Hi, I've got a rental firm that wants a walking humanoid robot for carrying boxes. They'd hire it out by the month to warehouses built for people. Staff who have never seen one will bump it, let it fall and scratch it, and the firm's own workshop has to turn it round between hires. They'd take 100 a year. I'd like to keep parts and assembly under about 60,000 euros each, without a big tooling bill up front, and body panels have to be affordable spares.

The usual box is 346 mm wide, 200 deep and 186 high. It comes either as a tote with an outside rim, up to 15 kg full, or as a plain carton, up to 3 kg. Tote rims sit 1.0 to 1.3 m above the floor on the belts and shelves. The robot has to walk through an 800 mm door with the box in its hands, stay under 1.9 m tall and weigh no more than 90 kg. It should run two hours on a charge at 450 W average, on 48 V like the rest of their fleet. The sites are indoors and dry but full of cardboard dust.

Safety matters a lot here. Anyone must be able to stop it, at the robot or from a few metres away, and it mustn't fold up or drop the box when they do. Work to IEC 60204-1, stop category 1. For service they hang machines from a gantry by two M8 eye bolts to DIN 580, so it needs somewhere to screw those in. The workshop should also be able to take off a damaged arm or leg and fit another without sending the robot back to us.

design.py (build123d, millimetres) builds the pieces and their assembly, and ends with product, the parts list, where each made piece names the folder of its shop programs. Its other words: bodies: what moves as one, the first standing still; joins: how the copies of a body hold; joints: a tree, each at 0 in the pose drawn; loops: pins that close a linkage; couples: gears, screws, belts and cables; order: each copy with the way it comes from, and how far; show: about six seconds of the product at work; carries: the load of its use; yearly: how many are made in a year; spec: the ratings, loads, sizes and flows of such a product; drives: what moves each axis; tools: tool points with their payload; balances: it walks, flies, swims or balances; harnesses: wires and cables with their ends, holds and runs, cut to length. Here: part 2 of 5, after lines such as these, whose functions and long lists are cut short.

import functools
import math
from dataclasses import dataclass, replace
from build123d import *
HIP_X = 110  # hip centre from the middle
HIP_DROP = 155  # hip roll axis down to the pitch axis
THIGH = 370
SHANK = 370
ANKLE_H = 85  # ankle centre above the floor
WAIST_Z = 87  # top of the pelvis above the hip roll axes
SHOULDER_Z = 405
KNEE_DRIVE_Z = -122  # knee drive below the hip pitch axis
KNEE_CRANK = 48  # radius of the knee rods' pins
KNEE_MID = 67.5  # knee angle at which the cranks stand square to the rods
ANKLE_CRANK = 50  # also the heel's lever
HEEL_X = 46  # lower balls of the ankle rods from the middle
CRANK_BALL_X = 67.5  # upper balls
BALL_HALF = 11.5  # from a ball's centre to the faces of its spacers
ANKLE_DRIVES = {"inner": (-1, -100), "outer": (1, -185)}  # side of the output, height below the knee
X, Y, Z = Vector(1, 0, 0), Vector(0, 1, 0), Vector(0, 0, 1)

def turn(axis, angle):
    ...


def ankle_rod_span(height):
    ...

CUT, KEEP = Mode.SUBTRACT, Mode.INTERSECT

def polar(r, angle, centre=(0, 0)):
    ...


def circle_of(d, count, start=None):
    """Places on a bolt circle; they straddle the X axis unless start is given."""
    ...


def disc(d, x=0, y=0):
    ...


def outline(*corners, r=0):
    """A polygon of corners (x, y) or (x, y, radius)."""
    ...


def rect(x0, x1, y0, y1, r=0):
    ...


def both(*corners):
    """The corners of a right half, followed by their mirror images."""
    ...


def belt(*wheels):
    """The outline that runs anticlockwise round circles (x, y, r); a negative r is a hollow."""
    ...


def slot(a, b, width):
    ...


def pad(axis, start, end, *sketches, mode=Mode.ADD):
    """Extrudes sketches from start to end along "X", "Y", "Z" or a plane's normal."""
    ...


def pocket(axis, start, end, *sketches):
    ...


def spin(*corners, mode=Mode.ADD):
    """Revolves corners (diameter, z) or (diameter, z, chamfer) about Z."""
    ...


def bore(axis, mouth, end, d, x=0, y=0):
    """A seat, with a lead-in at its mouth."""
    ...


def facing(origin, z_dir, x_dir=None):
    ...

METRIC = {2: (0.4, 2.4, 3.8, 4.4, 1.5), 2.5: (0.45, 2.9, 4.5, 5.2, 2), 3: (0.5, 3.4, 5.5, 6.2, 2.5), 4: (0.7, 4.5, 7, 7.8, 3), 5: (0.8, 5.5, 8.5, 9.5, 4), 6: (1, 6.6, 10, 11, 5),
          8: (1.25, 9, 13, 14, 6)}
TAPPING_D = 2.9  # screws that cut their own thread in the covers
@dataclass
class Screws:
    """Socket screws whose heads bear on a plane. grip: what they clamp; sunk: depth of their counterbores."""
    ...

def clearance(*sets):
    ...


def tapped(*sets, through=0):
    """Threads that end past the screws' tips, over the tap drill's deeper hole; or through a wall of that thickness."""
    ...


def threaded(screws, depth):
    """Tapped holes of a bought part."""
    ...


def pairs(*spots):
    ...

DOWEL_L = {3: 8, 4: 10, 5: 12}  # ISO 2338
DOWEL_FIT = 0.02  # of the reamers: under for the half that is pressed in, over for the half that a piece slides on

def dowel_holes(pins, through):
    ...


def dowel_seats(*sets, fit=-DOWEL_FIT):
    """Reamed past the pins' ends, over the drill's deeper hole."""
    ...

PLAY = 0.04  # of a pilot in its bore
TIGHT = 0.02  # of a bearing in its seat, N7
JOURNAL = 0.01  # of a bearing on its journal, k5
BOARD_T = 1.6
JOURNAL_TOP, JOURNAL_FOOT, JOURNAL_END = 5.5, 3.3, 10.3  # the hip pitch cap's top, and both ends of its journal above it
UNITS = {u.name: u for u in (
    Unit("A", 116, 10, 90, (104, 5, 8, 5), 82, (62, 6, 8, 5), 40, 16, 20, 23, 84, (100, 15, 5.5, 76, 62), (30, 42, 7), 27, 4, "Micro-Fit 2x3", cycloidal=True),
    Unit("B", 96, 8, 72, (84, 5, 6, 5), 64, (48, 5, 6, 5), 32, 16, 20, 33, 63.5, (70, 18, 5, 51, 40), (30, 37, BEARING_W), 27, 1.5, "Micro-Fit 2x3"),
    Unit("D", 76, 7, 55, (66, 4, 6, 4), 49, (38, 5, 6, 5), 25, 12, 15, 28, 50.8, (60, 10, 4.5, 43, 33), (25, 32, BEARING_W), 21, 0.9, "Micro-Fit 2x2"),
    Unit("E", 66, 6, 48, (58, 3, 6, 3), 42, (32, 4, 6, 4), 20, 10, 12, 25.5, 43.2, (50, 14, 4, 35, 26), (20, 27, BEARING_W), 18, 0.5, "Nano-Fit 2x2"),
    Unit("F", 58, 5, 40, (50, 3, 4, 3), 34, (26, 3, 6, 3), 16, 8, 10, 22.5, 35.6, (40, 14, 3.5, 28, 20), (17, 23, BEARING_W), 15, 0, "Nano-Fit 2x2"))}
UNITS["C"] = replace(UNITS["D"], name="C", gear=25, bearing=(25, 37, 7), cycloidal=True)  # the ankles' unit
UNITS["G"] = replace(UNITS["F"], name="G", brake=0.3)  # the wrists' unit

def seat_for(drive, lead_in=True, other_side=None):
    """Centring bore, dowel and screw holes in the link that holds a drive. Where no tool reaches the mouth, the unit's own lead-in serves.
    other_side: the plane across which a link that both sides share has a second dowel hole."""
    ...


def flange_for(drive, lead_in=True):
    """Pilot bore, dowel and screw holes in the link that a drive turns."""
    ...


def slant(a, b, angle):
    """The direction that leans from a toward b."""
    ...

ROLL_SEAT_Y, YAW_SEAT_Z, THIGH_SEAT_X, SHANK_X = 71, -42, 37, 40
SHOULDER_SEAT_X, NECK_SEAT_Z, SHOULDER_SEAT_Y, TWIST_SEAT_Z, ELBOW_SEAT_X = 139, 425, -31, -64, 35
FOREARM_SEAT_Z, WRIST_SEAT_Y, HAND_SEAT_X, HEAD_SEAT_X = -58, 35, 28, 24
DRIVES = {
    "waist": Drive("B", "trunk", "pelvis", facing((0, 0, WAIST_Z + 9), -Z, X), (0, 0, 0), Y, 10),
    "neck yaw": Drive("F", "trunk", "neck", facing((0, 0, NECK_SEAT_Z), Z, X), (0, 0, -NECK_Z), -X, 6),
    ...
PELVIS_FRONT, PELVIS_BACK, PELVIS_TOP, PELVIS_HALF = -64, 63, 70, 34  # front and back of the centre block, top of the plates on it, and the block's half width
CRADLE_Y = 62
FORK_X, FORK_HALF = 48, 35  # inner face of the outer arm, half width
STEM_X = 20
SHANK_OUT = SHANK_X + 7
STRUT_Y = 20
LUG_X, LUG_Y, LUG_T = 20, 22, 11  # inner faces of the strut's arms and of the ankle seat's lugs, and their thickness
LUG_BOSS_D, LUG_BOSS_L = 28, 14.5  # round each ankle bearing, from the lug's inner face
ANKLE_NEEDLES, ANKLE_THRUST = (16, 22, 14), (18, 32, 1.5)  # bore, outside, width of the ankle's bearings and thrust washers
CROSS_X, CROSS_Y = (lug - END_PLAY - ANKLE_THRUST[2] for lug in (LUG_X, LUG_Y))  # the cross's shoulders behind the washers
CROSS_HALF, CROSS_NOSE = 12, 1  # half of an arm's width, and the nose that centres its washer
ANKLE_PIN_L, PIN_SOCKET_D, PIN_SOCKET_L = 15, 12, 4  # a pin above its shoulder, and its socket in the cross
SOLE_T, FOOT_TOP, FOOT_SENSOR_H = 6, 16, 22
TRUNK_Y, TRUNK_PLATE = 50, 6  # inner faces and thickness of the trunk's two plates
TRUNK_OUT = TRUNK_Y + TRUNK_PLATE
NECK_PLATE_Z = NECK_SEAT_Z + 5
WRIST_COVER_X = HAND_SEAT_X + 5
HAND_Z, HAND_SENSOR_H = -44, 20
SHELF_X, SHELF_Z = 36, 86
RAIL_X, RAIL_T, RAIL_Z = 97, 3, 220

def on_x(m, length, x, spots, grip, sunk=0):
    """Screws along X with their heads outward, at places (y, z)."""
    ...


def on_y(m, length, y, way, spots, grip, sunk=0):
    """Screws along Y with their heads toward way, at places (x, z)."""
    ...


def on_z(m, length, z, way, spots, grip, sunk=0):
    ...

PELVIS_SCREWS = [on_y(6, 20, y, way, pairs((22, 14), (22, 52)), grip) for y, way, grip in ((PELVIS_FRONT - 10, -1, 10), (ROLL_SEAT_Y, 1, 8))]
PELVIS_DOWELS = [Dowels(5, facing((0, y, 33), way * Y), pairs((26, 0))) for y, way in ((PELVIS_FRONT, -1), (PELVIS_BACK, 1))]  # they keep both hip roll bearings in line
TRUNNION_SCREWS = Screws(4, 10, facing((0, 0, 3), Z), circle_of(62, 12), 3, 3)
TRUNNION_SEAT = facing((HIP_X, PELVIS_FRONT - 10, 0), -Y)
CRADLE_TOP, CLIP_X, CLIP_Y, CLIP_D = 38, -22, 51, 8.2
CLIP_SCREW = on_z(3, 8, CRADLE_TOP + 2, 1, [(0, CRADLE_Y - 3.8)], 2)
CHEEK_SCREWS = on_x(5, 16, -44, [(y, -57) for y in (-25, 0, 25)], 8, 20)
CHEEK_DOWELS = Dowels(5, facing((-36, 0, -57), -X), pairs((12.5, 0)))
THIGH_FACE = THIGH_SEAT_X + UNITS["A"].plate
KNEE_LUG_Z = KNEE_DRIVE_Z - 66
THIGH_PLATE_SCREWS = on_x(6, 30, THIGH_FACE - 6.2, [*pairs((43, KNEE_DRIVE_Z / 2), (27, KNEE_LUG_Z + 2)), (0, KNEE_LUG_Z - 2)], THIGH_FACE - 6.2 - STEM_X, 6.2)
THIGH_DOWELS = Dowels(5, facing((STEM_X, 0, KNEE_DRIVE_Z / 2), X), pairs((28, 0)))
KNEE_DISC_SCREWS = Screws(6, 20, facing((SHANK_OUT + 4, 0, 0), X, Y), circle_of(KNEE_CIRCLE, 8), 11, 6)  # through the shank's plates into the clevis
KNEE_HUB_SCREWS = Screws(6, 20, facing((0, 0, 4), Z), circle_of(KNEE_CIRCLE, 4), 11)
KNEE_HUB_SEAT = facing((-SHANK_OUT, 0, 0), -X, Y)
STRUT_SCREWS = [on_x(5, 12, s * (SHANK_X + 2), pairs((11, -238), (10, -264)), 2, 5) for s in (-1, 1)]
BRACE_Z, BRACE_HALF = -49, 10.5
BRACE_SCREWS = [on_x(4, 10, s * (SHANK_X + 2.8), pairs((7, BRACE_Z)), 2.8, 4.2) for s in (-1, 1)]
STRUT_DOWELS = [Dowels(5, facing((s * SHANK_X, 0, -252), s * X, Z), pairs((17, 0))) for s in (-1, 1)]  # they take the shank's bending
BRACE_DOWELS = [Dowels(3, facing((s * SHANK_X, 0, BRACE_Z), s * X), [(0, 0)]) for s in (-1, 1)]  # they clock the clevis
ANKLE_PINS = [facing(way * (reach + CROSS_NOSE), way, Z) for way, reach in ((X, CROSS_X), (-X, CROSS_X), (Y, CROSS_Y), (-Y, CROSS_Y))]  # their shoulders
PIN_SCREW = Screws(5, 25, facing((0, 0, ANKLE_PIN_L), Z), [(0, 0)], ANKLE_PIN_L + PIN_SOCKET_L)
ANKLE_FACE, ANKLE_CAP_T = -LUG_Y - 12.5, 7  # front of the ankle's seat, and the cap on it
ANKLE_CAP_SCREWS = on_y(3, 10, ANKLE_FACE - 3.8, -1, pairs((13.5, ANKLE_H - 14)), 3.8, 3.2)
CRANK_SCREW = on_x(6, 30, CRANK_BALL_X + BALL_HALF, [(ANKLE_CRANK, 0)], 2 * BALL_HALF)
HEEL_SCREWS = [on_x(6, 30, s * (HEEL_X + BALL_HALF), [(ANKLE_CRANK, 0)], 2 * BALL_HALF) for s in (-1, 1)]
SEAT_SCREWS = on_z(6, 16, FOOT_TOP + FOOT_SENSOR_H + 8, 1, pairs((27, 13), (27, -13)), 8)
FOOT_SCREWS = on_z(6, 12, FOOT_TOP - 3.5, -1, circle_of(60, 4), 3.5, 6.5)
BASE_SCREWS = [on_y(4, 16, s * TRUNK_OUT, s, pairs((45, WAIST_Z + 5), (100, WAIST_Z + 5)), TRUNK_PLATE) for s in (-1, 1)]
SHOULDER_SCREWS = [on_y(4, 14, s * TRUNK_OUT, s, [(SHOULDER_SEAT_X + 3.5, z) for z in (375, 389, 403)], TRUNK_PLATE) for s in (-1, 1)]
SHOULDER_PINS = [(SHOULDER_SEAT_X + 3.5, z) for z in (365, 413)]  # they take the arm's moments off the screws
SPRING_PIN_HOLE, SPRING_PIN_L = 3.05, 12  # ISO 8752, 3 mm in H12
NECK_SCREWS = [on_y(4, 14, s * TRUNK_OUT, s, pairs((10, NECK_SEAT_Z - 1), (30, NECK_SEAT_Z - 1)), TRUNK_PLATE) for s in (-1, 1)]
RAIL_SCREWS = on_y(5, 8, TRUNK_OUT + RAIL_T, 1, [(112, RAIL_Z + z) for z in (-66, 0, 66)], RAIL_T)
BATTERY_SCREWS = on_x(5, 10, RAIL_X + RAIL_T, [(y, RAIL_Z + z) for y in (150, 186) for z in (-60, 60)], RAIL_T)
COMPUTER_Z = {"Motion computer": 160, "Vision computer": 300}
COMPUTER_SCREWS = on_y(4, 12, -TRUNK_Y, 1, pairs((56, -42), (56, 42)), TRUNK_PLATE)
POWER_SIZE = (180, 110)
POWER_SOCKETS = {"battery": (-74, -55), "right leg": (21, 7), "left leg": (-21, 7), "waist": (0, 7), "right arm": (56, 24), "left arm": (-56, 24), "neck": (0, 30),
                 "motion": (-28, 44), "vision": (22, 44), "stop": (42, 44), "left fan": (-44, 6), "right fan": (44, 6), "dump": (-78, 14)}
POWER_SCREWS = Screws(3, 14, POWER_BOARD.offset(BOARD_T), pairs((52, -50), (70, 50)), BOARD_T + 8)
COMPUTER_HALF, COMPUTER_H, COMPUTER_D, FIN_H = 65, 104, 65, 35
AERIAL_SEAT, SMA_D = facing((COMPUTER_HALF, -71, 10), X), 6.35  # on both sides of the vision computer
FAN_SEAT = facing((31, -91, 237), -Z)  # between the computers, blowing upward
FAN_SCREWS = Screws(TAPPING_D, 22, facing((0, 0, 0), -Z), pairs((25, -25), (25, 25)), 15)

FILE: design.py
FAN_LEAD_Y, DUCT_FOOT, DUCT_WALL = -80, WAIST_Z + 6.5, 2
DUCT_SCREWS = on_y(4, 8, -TRUNK_OUT - 3, -1, pairs((74, 110), (74, 230)), 3)
RADIO_Z = 383
RADIO_SCREWS = on_y(4, 8, -TRUNK_OUT - 3, -1, pairs((28, RADIO_Z)), 3)
IMU_SCREWS = on_z(3, 10, WAIST_Z + 12, 1, [(-85, -20), (-85, 20)], 3)
DUMP_SEAT = facing((86, 0, WAIST_Z + 9), Z, Y)
DUMP_SCREWS = Screws(3, 8, facing((0, 0, 2.5), Z), [(-19.85, -10.7), (19.85, 10.7)], 2.5)
HOIST = pairs((48, 39))  # posts behind the neck, which reach through the collar and take the gantry's DIN 580 M8 eye bolts
POST_D, POST_H, POST_PILOT = 20, 33, 13
POST_SCREWS = on_z(8, 20, NECK_PLATE_Z - 11, -1, HOIST, 8)
CAMERA_TILT, CAMERA_D, CAMERA_H, LENS_X = 15, 24, 14, (-28, 0, 28)
CAMERA = facing((0, -141.5, SHELF_Z + 11), slant(-Y, -Z, CAMERA_TILT))  # its front, behind the window in the visor's brow; it looks down at the work
CAMERA_SCREWS = on_y(3, 16, CAMERA_H / 2 - 3.2, 1, pairs((27, -16)), CAMERA_H - 3.2, 3.2)
WINDOW_HALF, WINDOW_H, WINDOW_T, GASKET_T, GASKET_GAP = 37, 21, 2, 2, 1.4
SENSOR_SCREWS = on_z(4, 12, HAND_Z + 6, 1, circle_of(40, 4), 6)
PADDLE_SCREWS = on_z(5, 14, HAND_Z - HAND_SENSOR_H - 8, -1, circle_of(31.5, 4), 8)
# covers
CHEST_STANDOFF, PACK_STANDOFF = 65, 12
CHEST_SCREWS = on_y(4, 12, -TRUNK_Y, 1, pairs((92, 196), (92, 338)), TRUNK_PLATE)
BACK_SCREWS = on_y(4, 8, TRUNK_OUT + 3, 1, pairs((117, 116), (124, 372)), 3)
FLANK_SCREWS = on_y(4, 12, TRUNK_OUT + RAIL_T + 3, 1, pairs((117, RAIL_Z + 33)), RAIL_T + 3)  # through the back and the rail's foot
COLLAR_SCREWS = on_z(3, 8, NECK_PLATE_Z + 3, 1, pairs((52, 0)), 3, 40)
PACK_SCREWS = [on_x(4, 8, s * (RAIL_X + RAIL_T + PACK_STANDOFF + 1.7), [(126, RAIL_Z - 70), (126, RAIL_Z + 70)], 1.7) for s in (-1, 1)]
APRON_SCREWS = on_z(4, 10, PELVIS_TOP + 4, 1, pairs((10, PELVIS_FRONT - 5), (10, PELVIS_BACK + 4.5)), 4)
HELMET_SCREWS = [on_x(3, 8, s * (SHELF_X + 3), [(-12, SHELF_Z + 6), (-50, SHELF_Z + 6)], 3, 50) for s in (1, -1)]  # under the ear panels
VISOR_ARM_T, NOSE_Y = 2.6, -106  # ahead of this the head bracket narrows
VISOR_SCREWS = [on_x(3, 8, s * (SHELF_X + VISOR_ARM_T), [(-99, SHELF_Z + 6)], VISOR_ARM_T) for s in (1, -1)]
EAR_SCREWS = [on_x(TAPPING_D, 13, s * 78, [(-56, 28), (-14, 38), (-31, 106)], 3, 25) for s in (1, -1)]
SLEEVE_SCREWS = on_x(3, 8, HEAD_SEAT_X + 8.5, [(0, -82), (0, -58)], 3.5, 10)
CAP_SCREWS = on_z(3, 8, 39, 1, [(-48, -22), (-48, 6)], 3, 40)
# Of each arm cover's two screws, the first draws the other half onto the bone by its stud; the second goes into the bone
UPPER_ARM_SCREWS = [on_x(TAPPING_D, 16, ELBOW_SEAT_X + 8, [(0, -150)], 8, 20), on_x(3, 8, ELBOW_SEAT_X + 8, [(0, -194)], 2, 20)]
FOREARM_SCREWS = [on_y(TAPPING_D, 16, WRIST_SEAT_Y + 7, 1, [(0, -144)], 7, 20), on_y(3, 8, WRIST_SEAT_Y + 7, 1, [(0, -165)], 2, 20)]
WRIST_COVER_SCREWS = on_x(3, 8, WRIST_COVER_X + 3, [(-14, -36), (14, -36)], 3, 10)
THIGH_RING = 64  # radius of the thigh's frame round its drives
THIGH_STANDOFF = 25
THIGH_COVER_SCREWS = [on_y(4, 10, y, 1, pairs((11, z)), 3.5) for y, z in ((-39.5, -211), (-22.5, -292))]  # from behind, through the frame
THIGH_REAR_SCREWS = on_y(4, 10, THIGH_RING + 3, 1, pairs((12, KNEE_DRIVE_Z / 2 - 12), (12, KNEE_DRIVE_Z / 2 + 12)), 3)
GUARD_SCREWS = [on_y(TAPPING_D, 16, y, 1, pairs((14, z)), 6, sunk) for y, z, sunk in ((6 - BRACE_HALF, BRACE_Z, 15), (6 - STRUT_Y, -251, 0))]
SHOE_SCREWS = on_z(TAPPING_D, 13, FOOT_TOP - 6, -1, pairs((24, -118), (34, -62)), 6, 4)


# ---------------------------------------------------------------- pelvis
HIP_BEARING, IDLER_BEARING = (50, 65, 7), (30, 42, 7)
TRUNNION_D, KNEE_PILOT, FOOT_PILOTS, HAND_PILOT = 53, IDLER_BEARING[1], (40, 30), 20
AXLE_D, AXLE_TIGHT = 32, 0.04  # of the knee's axle in the thigh
PIN_D, RACE_D, NEEDLE_D = 10, 14, 20  # of the knee rods' pins, the sleeves on them and their needle bearings
IDLER_SEAT = round(IDLER_BEARING[1] - TIGHT, 2)  # N7
HIP_SEAT, FLOATING_SEAT = (round(size[1] + TIGHT, 2) for size in (HIP_BEARING, IDLER_BEARING))  # H7
NEEDLE_SEAT, ANKLE_SEAT = (round(d - 2 * TIGHT, 2) for d in (NEEDLE_D, ANKLE_NEEDLES[1]))  # drawn cups in aluminium
SEATS = {*(d for u in UNITS.values() for d in (u.spigot, u.pilot)), HIP_SEAT, IDLER_SEAT, FLOATING_SEAT, ANKLE_SEAT, NEEDLE_SEAT, PIN_SOCKET_D, TRUNNION_D, KNEE_PILOT, AXLE_D, *FOOT_PILOTS, HAND_PILOT, POST_PILOT}  # finished by boring
REAMED = {round(d + way * DOWEL_FIT, 2) for d in (*DOWEL_L, PIN_D) for way in (-1, 1)}
CABLE_Z = 33  # of the legs' feed through the pelvis
CABLE_HOLE = disc(18, 0, CABLE_Z)


def pelvis_plate(start, end, radius):
    """A ring round each hip, on an arm that rises to the centre block."""
    arch = HIP_X - radius - 26
    pad("Y", start, end, belt((HIP_X, 0, radius), (30, PELVIS_TOP - 10, 10), (-30, PELVIS_TOP - 10, 10), (-HIP_X, 0, radius), (-arch, -28, -30), (arch, -28, -30)))
    pocket("Y", start, end, CABLE_HOLE, *(slot((s * 47, 23), (s * 47, 42), 17) for s in (-1, 1)))


def make_pelvis_rear_plate():
    with BuildPart() as plate:
        pelvis_plate(PELVIS_BACK, ROLL_SEAT_Y, UNITS["B"].ring)
        for x in (-HIP_X, HIP_X):
            seat_for(replace(DRIVES["hip roll"], seat=facing((x, ROLL_SEAT_Y, 0), -Y, -x * X)))
        clearance(PELVIS_SCREWS[1])
        dowel_holes(PELVIS_DOWELS[1], ROLL_SEAT_Y - PELVIS_BACK)
        tapped(APRON_SCREWS)
    return plate.part


def make_grommet():
    with BuildPart() as grommet:
        pad("Y", PELVIS_BACK, ROLL_SEAT_Y, disc(18.4, 0, CABLE_Z))  # squeezed in its hole
        pad("Y", ROLL_SEAT_Y, ROLL_SEAT_Y + 2, disc(23, 0, CABLE_Z))
        pocket("Y", PELVIS_BACK, ROLL_SEAT_Y + 2, disc(9, 0, CABLE_Z))
    return grommet.part


def make_pelvis_front_plate():
    with BuildPart() as plate:
        pelvis_plate(PELVIS_FRONT - 10, PELVIS_FRONT, 39)
        for x in (-HIP_X, HIP_X):
            bore("Y", PELVIS_FRONT - 10, PELVIS_FRONT, TRUNNION_D, x)
        tapped(*(TRUNNION_SCREWS.moved(Pos(x, 0, 0) * TRUNNION_SEAT.location) for x in (0, -2 * HIP_X)), through=10)
        clearance(PELVIS_SCREWS[0])
        dowel_holes(PELVIS_DOWELS[0], 10)
        tapped(APRON_SCREWS)
    return plate.part


def make_pelvis_block():
    """An arch between the two plates, under the waist."""
    with BuildPart() as block:
        pad("X", -PELVIS_HALF, PELVIS_HALF, outline((PELVIS_FRONT, 2), (PELVIS_FRONT + 13, 2), (PELVIS_FRONT + 13, WAIST_Z - 10, 12), (PELVIS_BACK - 13, WAIST_Z - 10, 12),
                                                    (PELVIS_BACK - 13, 2), (PELVIS_BACK, 2), (PELVIS_BACK, WAIST_Z, 10), (PELVIS_FRONT, WAIST_Z, 10)))
        flange_for(DRIVES["waist"])
        pocket("Y", -70, 70, CABLE_HOLE)
        tapped(*PELVIS_SCREWS, through=13)
        dowel_seats(*PELVIS_DOWELS)
    return block.part


def trunnion_blank():
    """Its bearing is pressed on up to the shoulder; it slides into the cradle with retaining compound, and sets where the drive locates the hip."""
    spin((0, 6), (74, 6, 0.8), (74, 0), (TRUNNION_D - PLAY, 0), (TRUNNION_D - PLAY, -12, 0.4), (HIP_BEARING[0] + JOURNAL, -12), (HIP_BEARING[0] + JOURNAL, -19.5, 0.5), (42, -19.5, 0.5), (42, 2), (0, 2))


def make_hip_trunnion():
    with BuildPart() as trunnion:
        trunnion_blank()
        clearance(TRUNNION_SCREWS)
        pocket("Z", 0, 6, *(disc(4.5, *spot) for spot in circle_of(32, 8, 0)))
    return trunnion.part


CRADLE_R, CRADLE_FLOOR, CRADLE_BLEND = 53, YAW_SEAT_Z - UNITS["B"].plate, 4
CRADLE_HUBS = {-1: disc(73), 1: belt((0, 0, 39), (18, CRADLE_TOP + 30, 3), (-18, CRADLE_TOP + 30, 3))}  # for the bearing, and for the roll drive


def make_hip_cradle():
    """The round housing that the roll drive turns; the yaw drive stands in it, and a hub blends into it at front and back."""
    top, floor = CRADLE_TOP, CRADLE_FLOOR
    with BuildPart() as cradle:
        add(Solid.make_cylinder(CRADLE_R, top + 50 - floor, Plane.XY.offset(floor)))
        fillet(cradle.edges().sort_by(Axis.Z)[0], CRADLE_BLEND)
        for way, hub in CRADLE_HUBS.items():
            pad("Y", way * 10, way * CRADLE_Y, hub)
        fillet([e for e in cradle.edges() if floor + CRADLE_BLEND + 1 < (e @ 0.5).Z < top + 40 and abs((e @ 0.5).Y) > 10 and abs(math.hypot((e @ 0.5).X, (e @ 0.5).Y) - CRADLE_R) < 0.01], CRADLE_BLEND)
        pocket("Z", top, top + 60, rect(-70, 70, -70, 70))
        pocket("Z", YAW_SEAT_Z, top, disc(97))
        pocket("Z", 0, top, slot((0, 40), (0, CRADLE_Y - 12.5), 17))  # for the cable
        pocket("Y", -CRADLE_Y, -30, disc(HIP_BEARING[1] - 4))
        bore("Y", -CRADLE_Y, HIP_BEARING[2] + 1 - CRADLE_Y, HIP_SEAT)
        pocket("X", -60, 60, *(slot((y, -12), (y, 12), 5.5) for y in (-11, 11)))
        seat_for(DRIVES["hip yaw"], False, Plane.YZ)
        flange_for(DRIVES["hip roll"])
        tapped(*(CLIP_SCREW.moved(Pos(x, 0, 0)) for x in (-CLIP_X, CLIP_X)))
    return cradle.part


def make_cable_clip():
    middle = CLIP_Y, CRADLE_TOP + CLIP_D / 2 + 0.2
    with BuildPart() as clip:
        pad("X", -4, 4, disc(CLIP_D, *middle), rect(CLIP_Y, CRADLE_Y - 0.5, CRADLE_TOP, CRADLE_TOP + CLIP_SCREW.grip))
        pocket("X", -4, 4, disc(CLIP_D - 2, *middle))
        clearance(CLIP_SCREW)
    return clip.part


# ---------------------------------------------------------------- legs
FORK_TOP = YAW_SEAT_Z - UNITS["B"].nose
KNEE_PLANE = FORK_X + 9  # outer face of both knee cranks
ROD_T, THRUST_T = 10, 0.5
PIN_HEAD_D, COLLAR_D, COLLAR_T = 17, 22, 1.5
PIN_HEAD, RACE_START = FORK_X + 2, KNEE_PLANE + COLLAR_T  # under a pin's head, and above its sleeve's collar
RACE_END = RACE_START + ROD_T + 2 * THRUST_T + 0.1
KNEE_PIN_SCREW = Screws(6, 12, facing((0, 0, RACE_END + 1.6), Z), [(0, 0)], 1.6, button=True)  # low heads pass under the thigh's covers


def make_hip_fork():
    outer, low = FORK_X + 12, -HIP_DROP - 40
    with BuildPart() as fork:
        pad("Y", -FORK_HALF, FORK_HALF, outline((-36, FORK_TOP), (-36, FORK_TOP - 12), (32, FORK_TOP - 12, 8), (FORK_X, -82, 8), (FORK_X, low), (outer, low), (outer, -76, 12), (38, FORK_TOP, 10)))
        pad("X", FORK_X, outer, disc(80, 0, -HIP_DROP))
        pad("X", -40, outer, belt((0, -HIP_DROP, 40), (FORK_HALF + 4, -40, 1), (-FORK_HALF - 4, -40, 1)), mode=KEEP)
        pocket("X", outer - 5, outer, slot((0, -HIP_DROP), (0, -60), 10), *(slot((y, -112), (y, -60), 10) for y in (-20, 20)))  # the middle one takes the cable
        pocket("X", 30, outer, slot((0, -88), (0, -74), 10))
        flange_for(DRIVES["hip yaw"])
        flange_for(DRIVES["hip pitch"], lead_in=False)
        tapped(CHEEK_SCREWS)
        dowel_seats(CHEEK_DOWELS)
    return fork.part


IDLER_X = THIGH_SEAT_X - UNITS["A"].length - JOURNAL_END  # outer face of the bearing in the fork's cheek
IDLER_FACE = facing((IDLER_X, 0, -HIP_DROP), X)
WAVE_OD, WAVE_ID, WAVE_T, WAVE_HIGH = 41.6, 35, 0.5, 2  # its spring washer, 4 high when free


def make_wave_washer():
    wave, angles = (WAVE_HIGH - WAVE_T) / 2, range(0, 360, 10)
    rims = [Edge.make_spline([(*polar(d / 2, a), wave + wave * math.cos(math.radians(3 * a))) for a in angles], periodic=True) for d in (WAVE_ID, WAVE_OD)]
    with BuildPart() as washer:
        extrude(Face.make_surface_from_curves(*rims), amount=WAVE_T, dir=(0, 0, 1))
    return washer.part


def make_fork_cheek():
    """The drive locates the thigh, so the bearing slides in this seat, against a spring washer."""
    inner, outer = -50, -60
    with BuildPart() as cheek:
        pad("Y", -FORK_HALF, FORK_HALF, outline((-36, FORK_TOP), (-44, FORK_TOP), (-44, -63, 6), (outer, -80, 12), (outer, -200), (inner, -200), (inner, -84, 8), (-36, -69)))
        pad("X", outer, 0, belt((0, -HIP_DROP, 28), (FORK_HALF - 1, -64, 1), (FORK_HALF - 1, -40, 1), (1 - FORK_HALF, -40, 1), (1 - FORK_HALF, -64, 1)), mode=KEEP)
        pocket("X", outer, inner, disc(WAVE_ID, 0, -HIP_DROP))
        bore("X", inner, IDLER_X - WAVE_HIGH, FLOATING_SEAT, 0, -HIP_DROP)
        pocket("X", outer, outer + 4, *(slot((y, -122), (y, -70), 9) for y in (-17, 0, 17)))
        clearance(CHEEK_SCREWS)
        dowel_holes(CHEEK_DOWELS, 20)
    return cheek.part


DRIVE_ROOM = [disc(UNITS["A"].d + 1, 0, z) for z in (0, KNEE_DRIVE_Z)]
TONGUE_R, NECK_HALF = 22.5, 21  # of the thigh's end in the knee's clevis
COVER_SPOT, DRIVER_WAY = 9, 7.8  # seat of a cover's standoff, and the way to its screw


def make_thigh_frame():
    """A band in the middle of the leg round the hip pitch and knee drives, and a truss that ends in the knee's tongue. Both faces take the drive plate, so both legs share it."""
    middle, neck = KNEE_DRIVE_Z / 2, 34 - THIGH
    with BuildPart() as thigh:
        pad("X", -STEM_X, STEM_X, belt((0, 0, THIGH_RING), (-82, middle, -30), (0, KNEE_DRIVE_Z, THIGH_RING), (-NECK_HALF - 60, neck, -60), (0, -THIGH, TONGUE_R), (NECK_HALF + 60, neck, -60),
                                       (0, KNEE_DRIVE_Z, THIGH_RING)))
        pocket("X", -STEM_X, STEM_X, *DRIVE_ROOM, outline((-41, -201), (41, -201), (0, -252), r=4.5), outline(*both((24, -271), (12, -326)), r=4.5),
               *(outline((s * 37.5, -216), (s * 26.5, -264), (s * 0.5, -264), r=4.5) for s in (-1, 1)))
        for s, face in ((1, Location()), (-1, Rot(0, 0, 180))):
            bore("X", s * STEM_X, 0, AXLE_D, 0, -THIGH)
            tapped(THIGH_PLATE_SCREWS.moved(face))
            dowel_seats(THIGH_DOWELS.moved(face))
        for screws in THIGH_COVER_SCREWS:
            pocket(screws.plane, 0, 100, *screws.discs(DRIVER_WAY))
            pocket(screws.plane, -screws.grip, -20, *screws.discs(COVER_SPOT))
        clearance(*THIGH_COVER_SCREWS)
        tapped(THIGH_REAR_SCREWS)
    return thigh.part


def make_thigh_drive_plate():
    """Two joined drums on the frame's outer face; both drives seat in them."""
    drum, middle = UNITS["A"].ring + 2, KNEE_DRIVE_Z / 2
    with BuildPart() as plate:
        pad("X", STEM_X, THIGH_FACE, belt((0, 0, drum), (-82, middle, -30), (0, KNEE_DRIVE_Z, drum), (-27, KNEE_LUG_Z + 2, 9), (0, KNEE_LUG_Z - 2, 9), (27, KNEE_LUG_Z + 2, 9),
                                          (0, KNEE_DRIVE_Z, drum), (82, middle, -30)))
        pocket("X", STEM_X, THIGH_SEAT_X, *DRIVE_ROOM)
        seat_for(DRIVES["hip pitch"], True, Plane.XZ)
        seat_for(DRIVES["knee"], True, Plane.XZ)
        clearance(THIGH_PLATE_SCREWS)
        dowel_holes(THIGH_DOWELS, THIGH_FACE - STEM_X)
    return plate.part


KNEE_BEARING_X = SHANK_X - 2 - IDLER_BEARING[2]  # inner faces of the knee's two bearings
KNEE_R = 33


def make_knee_axle():
    """Pressed through the tongue up to its collar."""
    journal, seat, shoulder, end = IDLER_BEARING[0] + JOURNAL, AXLE_D + AXLE_TIGHT, KNEE_BEARING_X, KNEE_BEARING_X + IDLER_BEARING[2]
    with BuildPart() as axle:
        spin((22, end, 0.5), (journal, end, 0.5), (journal, shoulder), (33, shoulder), (33, shoulder - 1), (36, shoulder - 1), (36, STEM_X), (seat, STEM_X), (seat, -STEM_X),
             (AXLE_D - 0.2, -STEM_X - 1), (AXLE_D - 0.2, -shoulder, 0.3), (journal, -shoulder), (journal, -end, 0.5), (22, -end, 0.5))
    return axle.part


def knee_ears(start, hub):
    """Each rod's pin is pressed in from behind. Its screw clamps the ear between the pin's head and the collar of a sleeve, on which the rod runs."""
    pad("X", start, KNEE_PLANE, belt((0, 0, hub), (-KNEE_CRANK, 0, 13), (0, 0, hub), (KNEE_CRANK, 0, 13)))
    pocket("X", start, KNEE_PLANE, *(disc(PIN_D - DOWEL_FIT, s * KNEE_CRANK) for s in (-1, 1)))
    pocket("X", start, PIN_HEAD, *(disc(PIN_HEAD_D + 0.4, s * KNEE_CRANK) for s in (-1, 1)))


def make_knee_crank():
    with BuildPart() as crank:
        knee_ears(FORK_X, 39)
        flange_for(DRIVES["knee"])
    return crank.part


KNEE_SPIGOT = KNEE_BEARING_X + IDLER_BEARING[2] + 0.15  # where disc and hub end, before the bearings' outer rings


def make_knee_disc():
    """The shank's crank; its spigot centres plate and clevis, and shuts the outer bearing in."""
    with BuildPart() as crank:
        knee_ears(SHANK_OUT, KNEE_R + 3)
        pad("X", KNEE_SPIGOT, SHANK_OUT, disc(IDLER_SEAT - PLAY))
        pocket("X", 0, KNEE_PLANE, disc(22))
        pocket("X", 0, SHANK_OUT - 2, disc(IDLER_BEARING[1] - 4))
        clearance(KNEE_DISC_SCREWS)
    return crank.part


def knee_hub_blank():
    end, room = KNEE_SPIGOT - SHANK_OUT, IDLER_BEARING[1] - 4
    spin((22, 4, 1), (2 * KNEE_R, 4, 0.5), (2 * KNEE_R, 0), (IDLER_SEAT - PLAY, 0), (IDLER_SEAT - PLAY, end, 0.4), (room, end, 0.3), (room, -2), (22, -2))


def make_knee_hub():
    with BuildPart() as hub:
        knee_hub_blank()
        clearance(KNEE_HUB_SCREWS)
    return hub.part


def make_knee_rod():
    span = THIGH + KNEE_DRIVE_Z
    with BuildPart() as rod:
        pad("X", 0, ROD_T, belt((0, 0, 13.5), (-26, -23, -20), (-26, 23 - span, -20), (0, -span, 13.5), (26, 23 - span, -20), (26, -23, -20)))
        for z in (0, -span):
            bore("X", ROD_T, 0, NEEDLE_SEAT, 0, z)
    return rod.part


def make_knee_pin():
    """It ends short of its sleeve, so that the screw clamps."""
    end, floor = RACE_END - 0.5, RACE_END - KNEE_PIN_SCREW.length - 0.5
    with BuildPart() as pin:
        spin((0, FORK_X), (PIN_HEAD_D, FORK_X, 0.3), (PIN_HEAD_D, PIN_HEAD), (PIN_D, PIN_HEAD), (PIN_D, KNEE_PLANE - 0.5), (PIN_D - PLAY, KNEE_PLANE), (PIN_D - PLAY, end, 0.5),
             (6, end), (6, floor), (5, floor), (5, floor - 2), (0, floor - 2))  # M6
    return pin.part


def knee_sleeve_blank(stock=0):
    """Its ground outside is the needles' raceway."""
    spin((PIN_D - stock, KNEE_PLANE, 0.3), (COLLAR_D, KNEE_PLANE), (COLLAR_D, RACE_START), (RACE_D + stock, RACE_START, 0.5 - stock / 2), (RACE_D + stock, RACE_END, 0.3), (PIN_D - stock, RACE_END))


def make_knee_sleeve():
    with BuildPart() as sleeve:
        knee_sleeve_blank()
    return sleeve.part


def make_shank_plate(name):
    """Carries one ankle drive; the other drive's cable leaves through it."""
    out, height = ANKLE_DRIVES[name]
    other = sum(z for _, z in ANKLE_DRIVES.values()) - height
    inner, outer, ring = out * SHANK_X, out * SHANK_OUT, UNITS["C"].ring
    with BuildPart() as plate:
        pad("X", inner, outer, belt((0, 0, KNEE_R), (-70, -44, -42), (0, -100, ring), (0, -185, ring), (0, -260, 20), (0, -185, ring), (0, -100, ring), (70, -44, -42)))
        bore("X", outer, inner, KNEE_PILOT)
        pocket("X", inner, outer, disc(22, 0, other))
        pocket("X", outer - out * 3, outer, disc(56, 0, other))
        pocket("X", inner, outer, *(disc(5.5, *polar(33, a, (0, other))) for a in range(15, 360, 30)))
        seat_for(DRIVES[f"{name} ankle"], True, Plane.XZ)
        clearance(STRUT_SCREWS[out > 0], BRACE_SCREWS[out > 0])
        for pins in (STRUT_DOWELS, BRACE_DOWELS):
            dowel_holes(pins[out > 0], SHANK_OUT - SHANK_X)
        clearance(KNEE_DISC_SCREWS.moved(turn(X, -KNEE_MID)) if out > 0 else KNEE_HUB_SCREWS.moved(KNEE_HUB_SEAT.location))
    return plate.part


def make_knee_clevis():
    """A barrel between the shank's plates, slotted for the thigh's tongue and closed in front. Its foot braces the plates and holds the shin guard."""
    foot, slit, bridge = BRACE_Z - 7, STEM_X + 0.8, -TONGUE_R - 2
    with BuildPart() as clevis:
        pad("X", -SHANK_X, SHANK_X, belt((0, 0, KNEE_R), (-BRACE_HALF - 9, -38, -9), (1 - BRACE_HALF, foot + 1, 1), (BRACE_HALF - 1, foot + 1, 1), (BRACE_HALF + 9, -38, -9)))
        pocket("Y", bridge, KNEE_R, rect(-slit, slit, BRACE_Z + 7, 50, 8.2))
        pocket("Y", bridge, -KNEE_R, rect(-slit, slit, 18, 50, 4.2), rect(-slit, slit, -40, -18, 4.2))
        pocket("X", -SHANK_X, SHANK_X, disc(IDLER_BEARING[1] - 4))
        for s, face in ((1, Location()), (-1, Rot(0, 0, 180))):
            bore("X", s * SHANK_X, s * KNEE_BEARING_X, IDLER_SEAT)
            tapped(KNEE_DISC_SCREWS.moved(face * turn(X, -KNEE_MID)))
        tapped(*BRACE_SCREWS)
        dowel_seats(*BRACE_DOWELS)
        clearance(GUARD_SCREWS[0])
    return clevis.part


def make_shank_strut():
    arm, boss, crotch = LUG_X + LUG_T, LUG_X + LUG_BOSS_L, 46 - SHANK
    with BuildPart() as strut:
        pad("Y", -STRUT_Y, STRUT_Y, outline(*both((LUG_X, crotch, 9), (LUG_X, -SHANK - 20), (arm, -SHANK - 20), (arm, -318, 40), (SHANK_X, -276, 20), (SHANK_X, -229))))
        pad("X", -SHANK_X, SHANK_X, belt((0, -SHANK, 18), (STRUT_Y - 2, -310, 2), (STRUT_Y - 2, -200, 2), (2 - STRUT_Y, -200, 2), (2 - STRUT_Y, -310, 2)), mode=KEEP)
        pocket("Y", 6 - STRUT_Y, STRUT_Y, rect(-24, 24, -314, -236, 7))
        pocket("Y", -STRUT_Y, 0, rect(-16, 16, -306, -264, 7))
        pocket("X", -SHANK_X, SHANK_X, disc(18, 0, -291))
        for s in (-1, 1):
            pad("X", s * arm, s * boss, disc(LUG_BOSS_D, 0, -SHANK))
            bore("X", s * boss, s * LUG_X, ANKLE_SEAT, 0, -SHANK)
        tapped(*STRUT_SCREWS)
        dowel_seats(*STRUT_DOWELS)
        clearance(GUARD_SCREWS[1])
    return strut.part

def make_ankle_crank():
    with BuildPart() as crank:
        pad("X", SHANK_OUT + 1, CRANK_BALL_X - BALL_HALF, belt((0, 0, 26), (ANKLE_CRANK, 0, 8)))
        flange_for(DRIVES["outer ankle"])
        tapped(CRANK_SCREW, through=8)
    return crank.part


def make_ankle_cross():
    half = CROSS_HALF
    with BuildPart() as cross:
        pad("Z", -half, half, outline(*both((half, -CROSS_Y), (half, -half, 4.5), (CROSS_X, -half), (CROSS_X, half), (half, half, 4.5), (half, CROSS_Y))))
        for pin in ANKLE_PINS:
            pad(pin, -CROSS_NOSE, 0, disc(ANKLE_THRUST[0] - 0.4))
            bore(pin, 0, -PIN_SOCKET_L, PIN_SOCKET_D)
            tapped(PIN_SCREW.moved(pin.location))
    return cross.part


def ankle_pin_blank(stock=0):
    """Its ground outside is the needles' raceway, with a taper that opens the seal's lip. The spigot ends short of its socket's floor, so that the screw clamps the shoulder."""
    race, spigot, hole = ANKLE_NEEDLES[0] + stock, PIN_SOCKET_D - PLAY + stock, METRIC[PIN_SCREW.m][1]
    shoulder, end = -stock / 2, 0.5 - PIN_SOCKET_L
    spin((hole, ANKLE_PIN_L), (race, ANKLE_PIN_L, 0.3), (race, 1), (race - 0.6, shoulder), (spigot, shoulder, 0.3), (spigot, end, 0.4), (hole, end))


def make_ankle_pin():
    with BuildPart() as pin:
        ankle_pin_blank()
    return pin.part


ROD_END_REACH = 32  # from a ball's centre to the rod


def make_ankle_rod(name):
    length = ankle_rod_span(ANKLE_DRIVES[name][1]) - 2 * ROD_END_REACH
    with BuildPart() as rod:
        spin((0, -21), (6.8, -21), (6.8, -17), (8, -17), (8, 0), (12, 0, 0.5), (12, -length, 0.5), (8, -length), (8, 17 - length), (6.8, 17 - length), (6.8, 21 - length), (0, 21 - length))  # M8
    return rod.part


def make_rod_end():
    """ISO 12240-4 with a wide-angle ball; the stud points down."""
    with BuildPart() as end:
        pad("X", -3.5, 3.5, disc(26))
        spin((0, -11), (7, -11), (8, -18), (8, -ROD_END_REACH - 14, 0.8), (0, -ROD_END_REACH - 14))
        Sphere(9.03, mode=CUT)
    return end.part


def make_rod_ball():
    with BuildPart() as ball:
        Sphere(9)
        pad("X", -BALL_HALF, BALL_HALF, disc(9.5))
        for s in (-1, 1):
            pad("X", s * (BALL_HALF - 2), s * BALL_HALF, disc(13))
        pocket("X", -BALL_HALF, BALL_HALF, disc(6.05))
    return ball.part


def make_jam_nut():
    with BuildPart() as nut:
        pad("Z", 0, 4, outline(*circle_of(15, 6)))
        pocket("Z", 0, 4, disc(8))
    return nut.part


# The foot's pieces are drawn on the floor.
FOOT_SHAPE = outline(*both((0, -175, 70), (54, -163, 44), (55, -60, 300), (49, 87, 40)))
SEAT_Z = FOOT_TOP + FOOT_SENSOR_H


def make_ankle_seat():
    lug, boss = LUG_Y + LUG_T, LUG_Y + LUG_BOSS_L
    with BuildPart() as seat:
        pad("Z", SEAT_Z, SEAT_Z + 8, outline(*both((22, ANKLE_FACE, 4), (36, -18, 8), (36, ANKLE_CRANK + 9))))
        for s, face in ((-1, ANKLE_FACE), (1, lug)):
            pad("Y", s * LUG_Y, face, outline((-18, SEAT_Z), (18, SEAT_Z), (18, ANKLE_H), (-18, ANKLE_H)), disc(36, 0, ANKLE_H))
            pad("X", s * 26, s * (HEEL_X - BALL_HALF), rect(ANKLE_CRANK - 9, ANKLE_CRANK + 9, SEAT_Z, ANKLE_H), disc(18, ANKLE_CRANK, ANKLE_H))
            pad("Y", face, s * boss, disc(LUG_BOSS_D, 0, ANKLE_H))
            bore("Y", s * boss, s * LUG_Y, ANKLE_SEAT, 0, ANKLE_H)
        bore("Z", SEAT_Z, SEAT_Z + 8, FOOT_PILOTS[1])
        tapped(*(s.moved(Pos(0, 0, ANKLE_H)) for s in HEEL_SCREWS), through=8.5)
        tapped(ANKLE_CAP_SCREWS, through=-ANKLE_FACE - LUG_Y)
        clearance(SEAT_SCREWS)
    return seat.part


def make_ankle_cap():
    """The ribbed front of the ankle; the front lug's boss centres it, and it covers the roll bearing."""
    front = ANKLE_FACE - ANKLE_CAP_T
    with BuildPart() as cap:
        pad("Y", front, ANKLE_FACE, outline(*both((19, ANKLE_H - 19, 4), (19, ANKLE_H + 17, 10))))
        bore("Y", ANKLE_FACE, -LUG_Y - LUG_BOSS_L - 0.5, LUG_BOSS_D + 0.2, 0, ANKLE_H)
        pocket("Y", front, 0, disc(13, 0, ANKLE_H))
        pocket("Y", front, front + 3, *(slot((x, ANKLE_H + low), (x, ANKLE_H + 22), 4.4) for x, low in ((-13.5, -6), (-4.5, -24), (4.5, -24), (13.5, -6))))
        clearance(ANKLE_CAP_SCREWS)
    return cap.part


def make_foot_plate():
    with BuildPart() as plate:
        pad("Z", SOLE_T, FOOT_TOP, FOOT_SHAPE)
        pocket("Z", SOLE_T + 4, FOOT_TOP, rect(-16, 16, -155, -48, 8), rect(-43, -23, -108, -72, 8), rect(23, 43, -108, -72, 8), rect(-28, 28, 46, 72, 8))
        bore("Z", FOOT_TOP, FOOT_TOP - 3, FOOT_PILOTS[0])
        clearance(FOOT_SCREWS, SHOE_SCREWS)
    return plate.part


def make_sole():
    with BuildPart() as sole:
        pad("Z", 0, SOLE_T, FOOT_SHAPE)
        pocket(facing((0, 0, SOLE_T), -Z), 0, SOLE_T, *FOOT_SCREWS.discs(12), *SHOE_SCREWS.discs(8))  # keys reach the screws through these
    return sole.part


def make_foot_sensor():
    with BuildPart() as sensor:
        low, high = (d - PLAY for d in FOOT_PILOTS)
        spin((0, FOOT_TOP - 2.5), (low, FOOT_TOP - 2.5), (low, FOOT_TOP), (74, FOOT_TOP, 1), (74, SEAT_Z, 1), (high, SEAT_Z), (high, SEAT_Z + 2), (0, SEAT_Z + 2))
        threaded(FOOT_SCREWS, 10)
        threaded(SEAT_SCREWS, 10)
    return sensor.part


# ---------------------------------------------------------------- trunk
def both_sides(screws):
    """Screws along Y, and their mirror images."""
    return Screws(screws.m, screws.length, screws.plane, pairs(*screws.spots), screws.grip, screws.sunk)


def make_trunk_plate(rear):
    way = 1 if rear else -1
    start, end = way * TRUNK_Y, way * TRUNK_OUT
    with BuildPart() as plate:
        pad("Y", start, end, outline(*both((124, WAIST_Z + 1, 4), (124, 300, 60), (147, 355, 20), (147, 418, 5), (62, 418, 10), (54, NECK_PLATE_Z, 4))))
        if rear:
            pocket("Y", start, end, rect(-102, 102, 186, 362, 14), rect(-24, 24, 108, 176, 10), rect(-100, 100, 374, 388, 6), rect(-94, -36, 108, 176, 10), rect(36, 94, 108, 176, 10))
            tapped(both_sides(RAIL_SCREWS), BACK_SCREWS, FLANK_SCREWS, through=TRUNK_PLATE)
        else:
            pocket("Y", start, end, rect(-44, 44, 108, 212, 10), rect(-44, 44, 252, 346, 10), rect(-110, -40, 360, 406, 10), rect(40, 110, 360, 406, 10), rect(-16, 16, RADIO_Z - 14, RADIO_Z + 14, 4),
                   *(rect(min(s * 80, s * 112), max(s * 80, s * 112), a, b, 10) for s in (-1, 1) for a, b in ((108, 184), (210, 326))))
            clearance(CHEST_SCREWS, *(COMPUTER_SCREWS.moved(Pos(0, 0, z)) for z in COMPUTER_Z.values()))
            tapped(POWER_SCREWS, DUCT_SCREWS, RADIO_SCREWS, through=TRUNK_PLATE)
        clearance(BASE_SCREWS[rear], both_sides(SHOULDER_SCREWS[rear]), NECK_SCREWS[rear])
        pocket("Y", start, end, *(disc(SPRING_PIN_HOLE, *spot) for spot in pairs(*SHOULDER_PINS)))
    return plate.part


def make_trunk_base():
    low = WAIST_Z + 1
    with BuildPart() as base:
        pad("Z", low, low + 8, rect(-124, 124, -TRUNK_Y, TRUNK_Y, 3))
        seat_for(DRIVES["waist"])
        tapped(*BASE_SCREWS)
        tapped(IMU_SCREWS, DUMP_SCREWS.moved(DUMP_SEAT.location), through=8)
    return base.part


def make_shoulder_plate():
    with BuildPart() as plate:
        pad("X", SHOULDER_SEAT_X, SHOULDER_SEAT_X + 7, belt((TRUNK_Y - 2, 361, 2), (TRUNK_Y - 2, 417, 2), (0, SHOULDER_Z, 39), (2 - TRUNK_Y, 417, 2), (2 - TRUNK_Y, 361, 2)))
        seat_for(DRIVES["shoulder pitch"])
        tapped(*SHOULDER_SCREWS)
        for s in (-1, 1):
            pocket("Y", s * TRUNK_Y, s * (TRUNK_OUT - SPRING_PIN_L - 1), *(disc(SPRING_PIN_HOLE, *spot) for spot in SHOULDER_PINS))
    return plate.part


def make_spring_pin():
    """It is 3.4 across until its hole closes it."""
    with BuildPart() as pin:
        spin((1.9, 0), (SPRING_PIN_HOLE + 0.05, 0, 0.3), (SPRING_PIN_HOLE + 0.05, -SPRING_PIN_L, 0.3), (1.9, -SPRING_PIN_L))
        pocket("Z", 0, -SPRING_PIN_L, rect(0, 2, -0.2, 0.2))
    return pin.part


def make_neck_plate():
    with BuildPart() as plate:
        pad("Z", NECK_PLATE_Z - 11, NECK_PLATE_Z, rect(-58, 58, -TRUNK_Y, TRUNK_Y, 3))
        pocket("Z", NECK_PLATE_Z - 11, NECK_SEAT_Z, rect(-38, 38, -36, 36, 8))
        for spot in HOIST:
            bore("Z", NECK_PLATE_Z, NECK_PLATE_Z - 3, POST_PILOT, *spot)
        clearance(POST_SCREWS)
        seat_for(DRIVES["neck yaw"])
        tapped(*NECK_SCREWS)
        tapped(COLLAR_SCREWS, through=11)
    return plate.part


def post_blank():
    """M8 in both ends; the eye bolt's collar seats on its whole top."""
    spin((8, POST_H), (POST_D, POST_H), (POST_D, 0), (POST_PILOT - PLAY, 0), (POST_PILOT - PLAY, -2.5, 0.4), (8, -2.5), (8, 11.5), (6.8, 11.5), (6.8, POST_H - 15.5), (8, POST_H - 15.5))


def make_lifting_post():
    with BuildPart() as post:
        post_blank()
        pocket("Z", 0, 8, rect(-10, 10, 8.5, 11), rect(-10, 10, -11, -8.5))  # for a spanner of 17
    return post.part


RAIL_HALF, RAIL_FOOT, RAIL_END = 80, 124, 200
RAIL_WINDOW = (80, 180, -44, 44, 10)
CLINCH_HOLE = 5.4  # M4
BATTERY_PANEL = (-34, 34, 286, 314)  # its main switch and charging socket
BATTERY_SOCKET = (62, 150, RAIL_Z + 123)


def make_battery_rail():
    """Drawn about its middle height."""
    x, y, t, down = RAIL_X, TRUNK_OUT, RAIL_T, Pos(0, 0, -RAIL_Z)
    with BuildPart() as rail:
        pad("Z", -RAIL_HALF, RAIL_HALF, outline((x, y, 2 * t), (RAIL_FOOT, y), (RAIL_FOOT, y + t), (x + t, y + t, t), (x + t, RAIL_END), (x, RAIL_END)))
        pocket("X", x, x + t, rect(*RAIL_WINDOW))
        clearance(RAIL_SCREWS.moved(down), BATTERY_SCREWS.moved(down))
        flank, above = abs(FLANK_SCREWS.spots[0][0]), FLANK_SCREWS.spots[0][1] - RAIL_Z
        pocket("Y", y, y + t, *(disc(METRIC[4][1], flank, s * above) for s in (-1, 1)))
        pocket("X", x, x + t, *(disc(CLINCH_HOLE, y, z - RAIL_Z) for y, z in PACK_SCREWS[1].spots))
    return rail.part


def make_clinch_nut():
    with BuildPart() as nut:
        spin((4, -0.9), (CLINCH_HOLE, -0.9), (CLINCH_HOLE, 0), (7.9, 0), (7.9, 2), (4, 2))
    return nut.part


def make_standoff(length, stud):
    """M4, with its stud down."""
    with BuildPart() as standoff:
        pad("Z", 0, length, outline(*circle_of(8.08, 6)))
        spin((0, 0), (4, 0), (4, -stud, 0.5), (0, -stud))
        pocket("Z", length, length - 8, disc(4))
    return standoff.part


def make_battery():
    with BuildPart() as battery:
        pad("Y", 104, 208, rect(-RAIL_X + 4, RAIL_X - 4, RAIL_Z - 116, RAIL_Z + 116, 8))
        pad("X", -RAIL_X, RAIL_X, rect(140, 196, RAIL_Z - 70, RAIL_Z + 70, 4))
        pad("Y", 208, 220, rect(*BATTERY_PANEL, 3))
        pocket("Y", 216, 220, disc(12, -16, 300), disc(16, 16, 300))
        x, y, z = BATTERY_SOCKET
        pad("Y", y, y + 24, rect(x - 14, x + 14, z - 8, z + 7, 2))
        for screws in (BATTERY_SCREWS, BATTERY_SCREWS.moved(Pos(0, 0, 2 * RAIL_Z) * Rot(0, 180, 0))):
            threaded(screws, 10)
    return battery.part


def make_computer(radio):
    """Its fins stand upright."""
    front, high = -TRUNK_OUT - COMPUTER_D, COMPUTER_H / 2
    with BuildPart() as computer:
        pad("Y", -TRUNK_OUT, front, rect(-COMPUTER_HALF, COMPUTER_HALF, -high, high, 3))
        pocket("Y", front, front + FIN_H, *(rect(x - 2, x + 2, -high, high) for x in range(-57, 58, 6)))
        if radio:
            pad("X", -COMPUTER_HALF - 7, COMPUTER_HALF + 7, disc(SMA_D, AERIAL_SEAT.origin.Y, AERIAL_SEAT.origin.Z))
        threaded(COMPUTER_SCREWS, 9)
    return computer.part


def make_aerial():
    with BuildPart() as aerial:
        spin((SMA_D, 1), (9, 1), (9, 9), (8, 10), (7, 31, 1.5), (0, 31), (0, 7), (SMA_D, 7))
    return aerial.part


def make_stop_receiver():
    with BuildPart() as receiver:
        pad("Y", -TRUNK_OUT, -TRUNK_OUT - 26, rect(-22, 22, RADIO_Z - 22, RADIO_Z + 22, 3))
        pad("Y", -TRUNK_OUT, -TRUNK_OUT - RADIO_SCREWS.grip, rect(-34, 34, RADIO_Z - 10, RADIO_Z + 10, 3))
        clearance(RADIO_SCREWS)
    return receiver.part


def make_air_duct():
    """From the notch in the chest's floor, the fans on its shelf draw the air through one computer's fins and press it through the other's.
    It leaves by the trunk plates' windows and the slots in the pack."""
    half, front, top = COMPUTER_HALF + 0.5, -TRUNK_OUT - COMPUTER_D - 0.5, COMPUTER_Z["Vision computer"] + COMPUTER_H / 2
    (x, y, z), room = FAN_SEAT.origin, rect(-half, half, front, 0)
    shelf, screws = z - FAN_SCREWS.grip, [FAN_SCREWS.moved(Pos(aside, 0, 0) * FAN_SEAT.location) for aside in (0, -2 * x)]
    with BuildPart() as duct:
        pad("Z", DUCT_FOOT, top, outline(*both((half + DUCT_WALL, front - DUCT_WALL, DUCT_WALL), (half + DUCT_WALL, -TRUNK_OUT))))
        pad("Y", -TRUNK_OUT, -TRUNK_OUT - DUCT_SCREWS.grip, *(rect(-80, 80, level - 6, level + 6, 3) for _, level in DUCT_SCREWS.spots[::2]))
        pocket("Z", DUCT_FOOT, shelf - 3, room)
        pocket("Z", shelf, top, room)
        pocket("Z", shelf - 3, shelf, disc(57, x, y), disc(57, -x, y))
        add([stud for each in screws for stud in studs(each, FAN_SCREWS.length + 2)])
        pocket("X", -80, 80, *(rect(FIN_H - COMPUTER_D - TRUNK_OUT + 3, 0, level - 40, level + 46, 4) for level in COMPUTER_Z.values()), disc(9, FAN_LEAD_Y, z - 7.5))  # sockets, aerials, fan leads
        clearance(DUCT_SCREWS)
        tapped(*screws)
    return duct.part


FUSE_AT = (-56, -30)  # the main fuse holder's first pin
PEG_X, PEG_Y = 6.4, 1.25  # from a blade fuse holder's first pin to the peg in its middle
FUSE_PEG = (FUSE_AT[0] + PEG_X, FUSE_AT[1] - PEG_Y)
LEG_FUSE_PEGS = {name: (x, y + 18) for name, (x, y) in POWER_SOCKETS.items() if name.endswith("leg")}


def make_power_board():
    with BuildPart() as board:
        pad("Z", 0, BOARD_T, rect(-POWER_SIZE[0] / 2, POWER_SIZE[0] / 2, -POWER_SIZE[1] / 2, POWER_SIZE[1] / 2, 3))
        pocket("Z", 0, BOARD_T, *POWER_SCREWS.discs(3.2), *(disc(2.4, *peg) for peg in (FUSE_PEG, *LEG_FUSE_PEGS.values())))
    return board.part


def make_fan():
    with BuildPart() as fan:
        pad("Z", 0, 15, rect(-30, 30, -30, 30, 4))
        pocket("Z", 0, 15, disc(57), *FAN_SCREWS.discs(3.4))
        pad("Z", 0, 13, disc(24))
        pad("Z", 0, 2, rect(-29, 29, -1.5, 1.5), rect(-1.5, 1.5, -29, 29))
        pad("Z", 4, 12, *(outline(polar(11, a), polar(27, a + 15), polar(27, a + 20), polar(11, a + 12)) for a in range(0, 360, 52)))
    return fan.part


def make_dump_resistor():
    """Wirewound, in a finned aluminium case."""
    with BuildPart() as resistor:
        pad("X", -25, 25, rect(-8, 8, 0, 16, 2))
        pocket("X", -25, 25, *(rect(y - 0.8, y + 0.8, 14.5, 16) for y in (-3.5, 0, 3.5)))
        pad("Z", 0, DUMP_SCREWS.grip, rect(-25, -14, -14.6, 0), rect(14, 25, 0, 14.6))
        pad("X", -35, 35, disc(2.6, 0, 8))
        pocket(DUMP_SCREWS.plane, 0, 16, *DUMP_SCREWS.discs(6))
        clearance(DUMP_SCREWS)
    return resistor.part


def make_imu():
    x, low = IMU_SCREWS.spots[0][0], WAIST_Z + 9
    with BuildPart() as imu:
        pad("Z", low, low + 3, rect(x - 14, x + 14, -25, 25, 3))
        pad("Z", low, low + 16, rect(x - 14, x + 14, -15, 15, 2))
        clearance(IMU_SCREWS)
    return imu.part


STOP_D = 16  # threaded body in the hole
STOP_COLLAR = 20  # collar diameter
STOP_COLLAR_H = 5  # collar height
STOP_HEAD = 30  # mushroom head diameter
STOP_HEAD_H = 14  # head height
STOP_RISE = 27  # head's top above the panel
STOP_TRAVEL = 4  # travel to the latch
STOP_PANEL = 2  # panel thickness that it is drawn for
STOP_MAX_PANEL = 3.5  # thickest panel
STOP_NUT = 20  # fixing ring diameter
STOP_NUT_H = 4  # fixing ring height
STOP_DEEP = 28  # depth behind the panel's front, without solder tabs
STOP_BLOCK_W = 8.8  # width of one contact block
STOP_BLOCK_L = 17.8  # length of the contact blocks
STOP_BLOCKS = 2  # contact blocks side by side
STOP_TERM_W = 2.8  # solder tab's width
STOP_TERM_T = 0.5  # solder tab's thickness
STOP_TERM_L = 6  # solder tab's length


def make_stop_body():
    with BuildPart() as body:
        Cylinder(STOP_COLLAR / 2, STOP_COLLAR_H, align=(Align.CENTER, Align.CENTER, Align.MIN))
        fillet(body.edges().group_by(Axis.Z)[-1], 1.2)
        Cylinder(STOP_D / 2, STOP_MAX_PANEL + STOP_NUT_H + 2, rotation=(180, 0, 0), align=(Align.CENTER, Align.CENTER, Align.MIN))
        with Locations((0, 0, STOP_COLLAR_H)):
            Cylinder(0.41 * STOP_D + 0.15, 2 * STOP_TRAVEL + 2, mode=Mode.SUBTRACT)  # the head's stem slides here
    return body.part


def make_stop_head():
    with BuildPart() as head:
        with Locations((0, 0, STOP_RISE - STOP_HEAD_H / 2)):
            Cylinder(STOP_HEAD / 2, STOP_HEAD_H)
        fillet(head.edges().group_by(Axis.Z)[-1], 0.5 * STOP_HEAD_H)
        fillet(head.edges().group_by(Axis.Z)[0], 1.5)
        with Locations((0, 0, STOP_COLLAR_H - 0.8)):
            Cylinder(0.41 * STOP_D, STOP_RISE - STOP_COLLAR_H - 2, align=(Align.CENTER, Align.CENTER, Align.MIN))
        with BuildSketch(Plane.XY.offset(STOP_RISE)):  # arrows that show the way to turn
            for a in (0, 120, 240):
                SlotArc(CenterArc((0, 0), 0.19 * STOP_HEAD, a, 60), 0.035 * STOP_HEAD)
                with Locations(Location((0.19 * STOP_HEAD * math.cos(math.radians(a)), 0.19 * STOP_HEAD * math.sin(math.radians(a)), 0), (0, 0, a + 30))):
                    RegularPolygon(0.07 * STOP_HEAD, 3)
        extrude(amount=-0.7, mode=Mode.SUBTRACT)
    return head.part
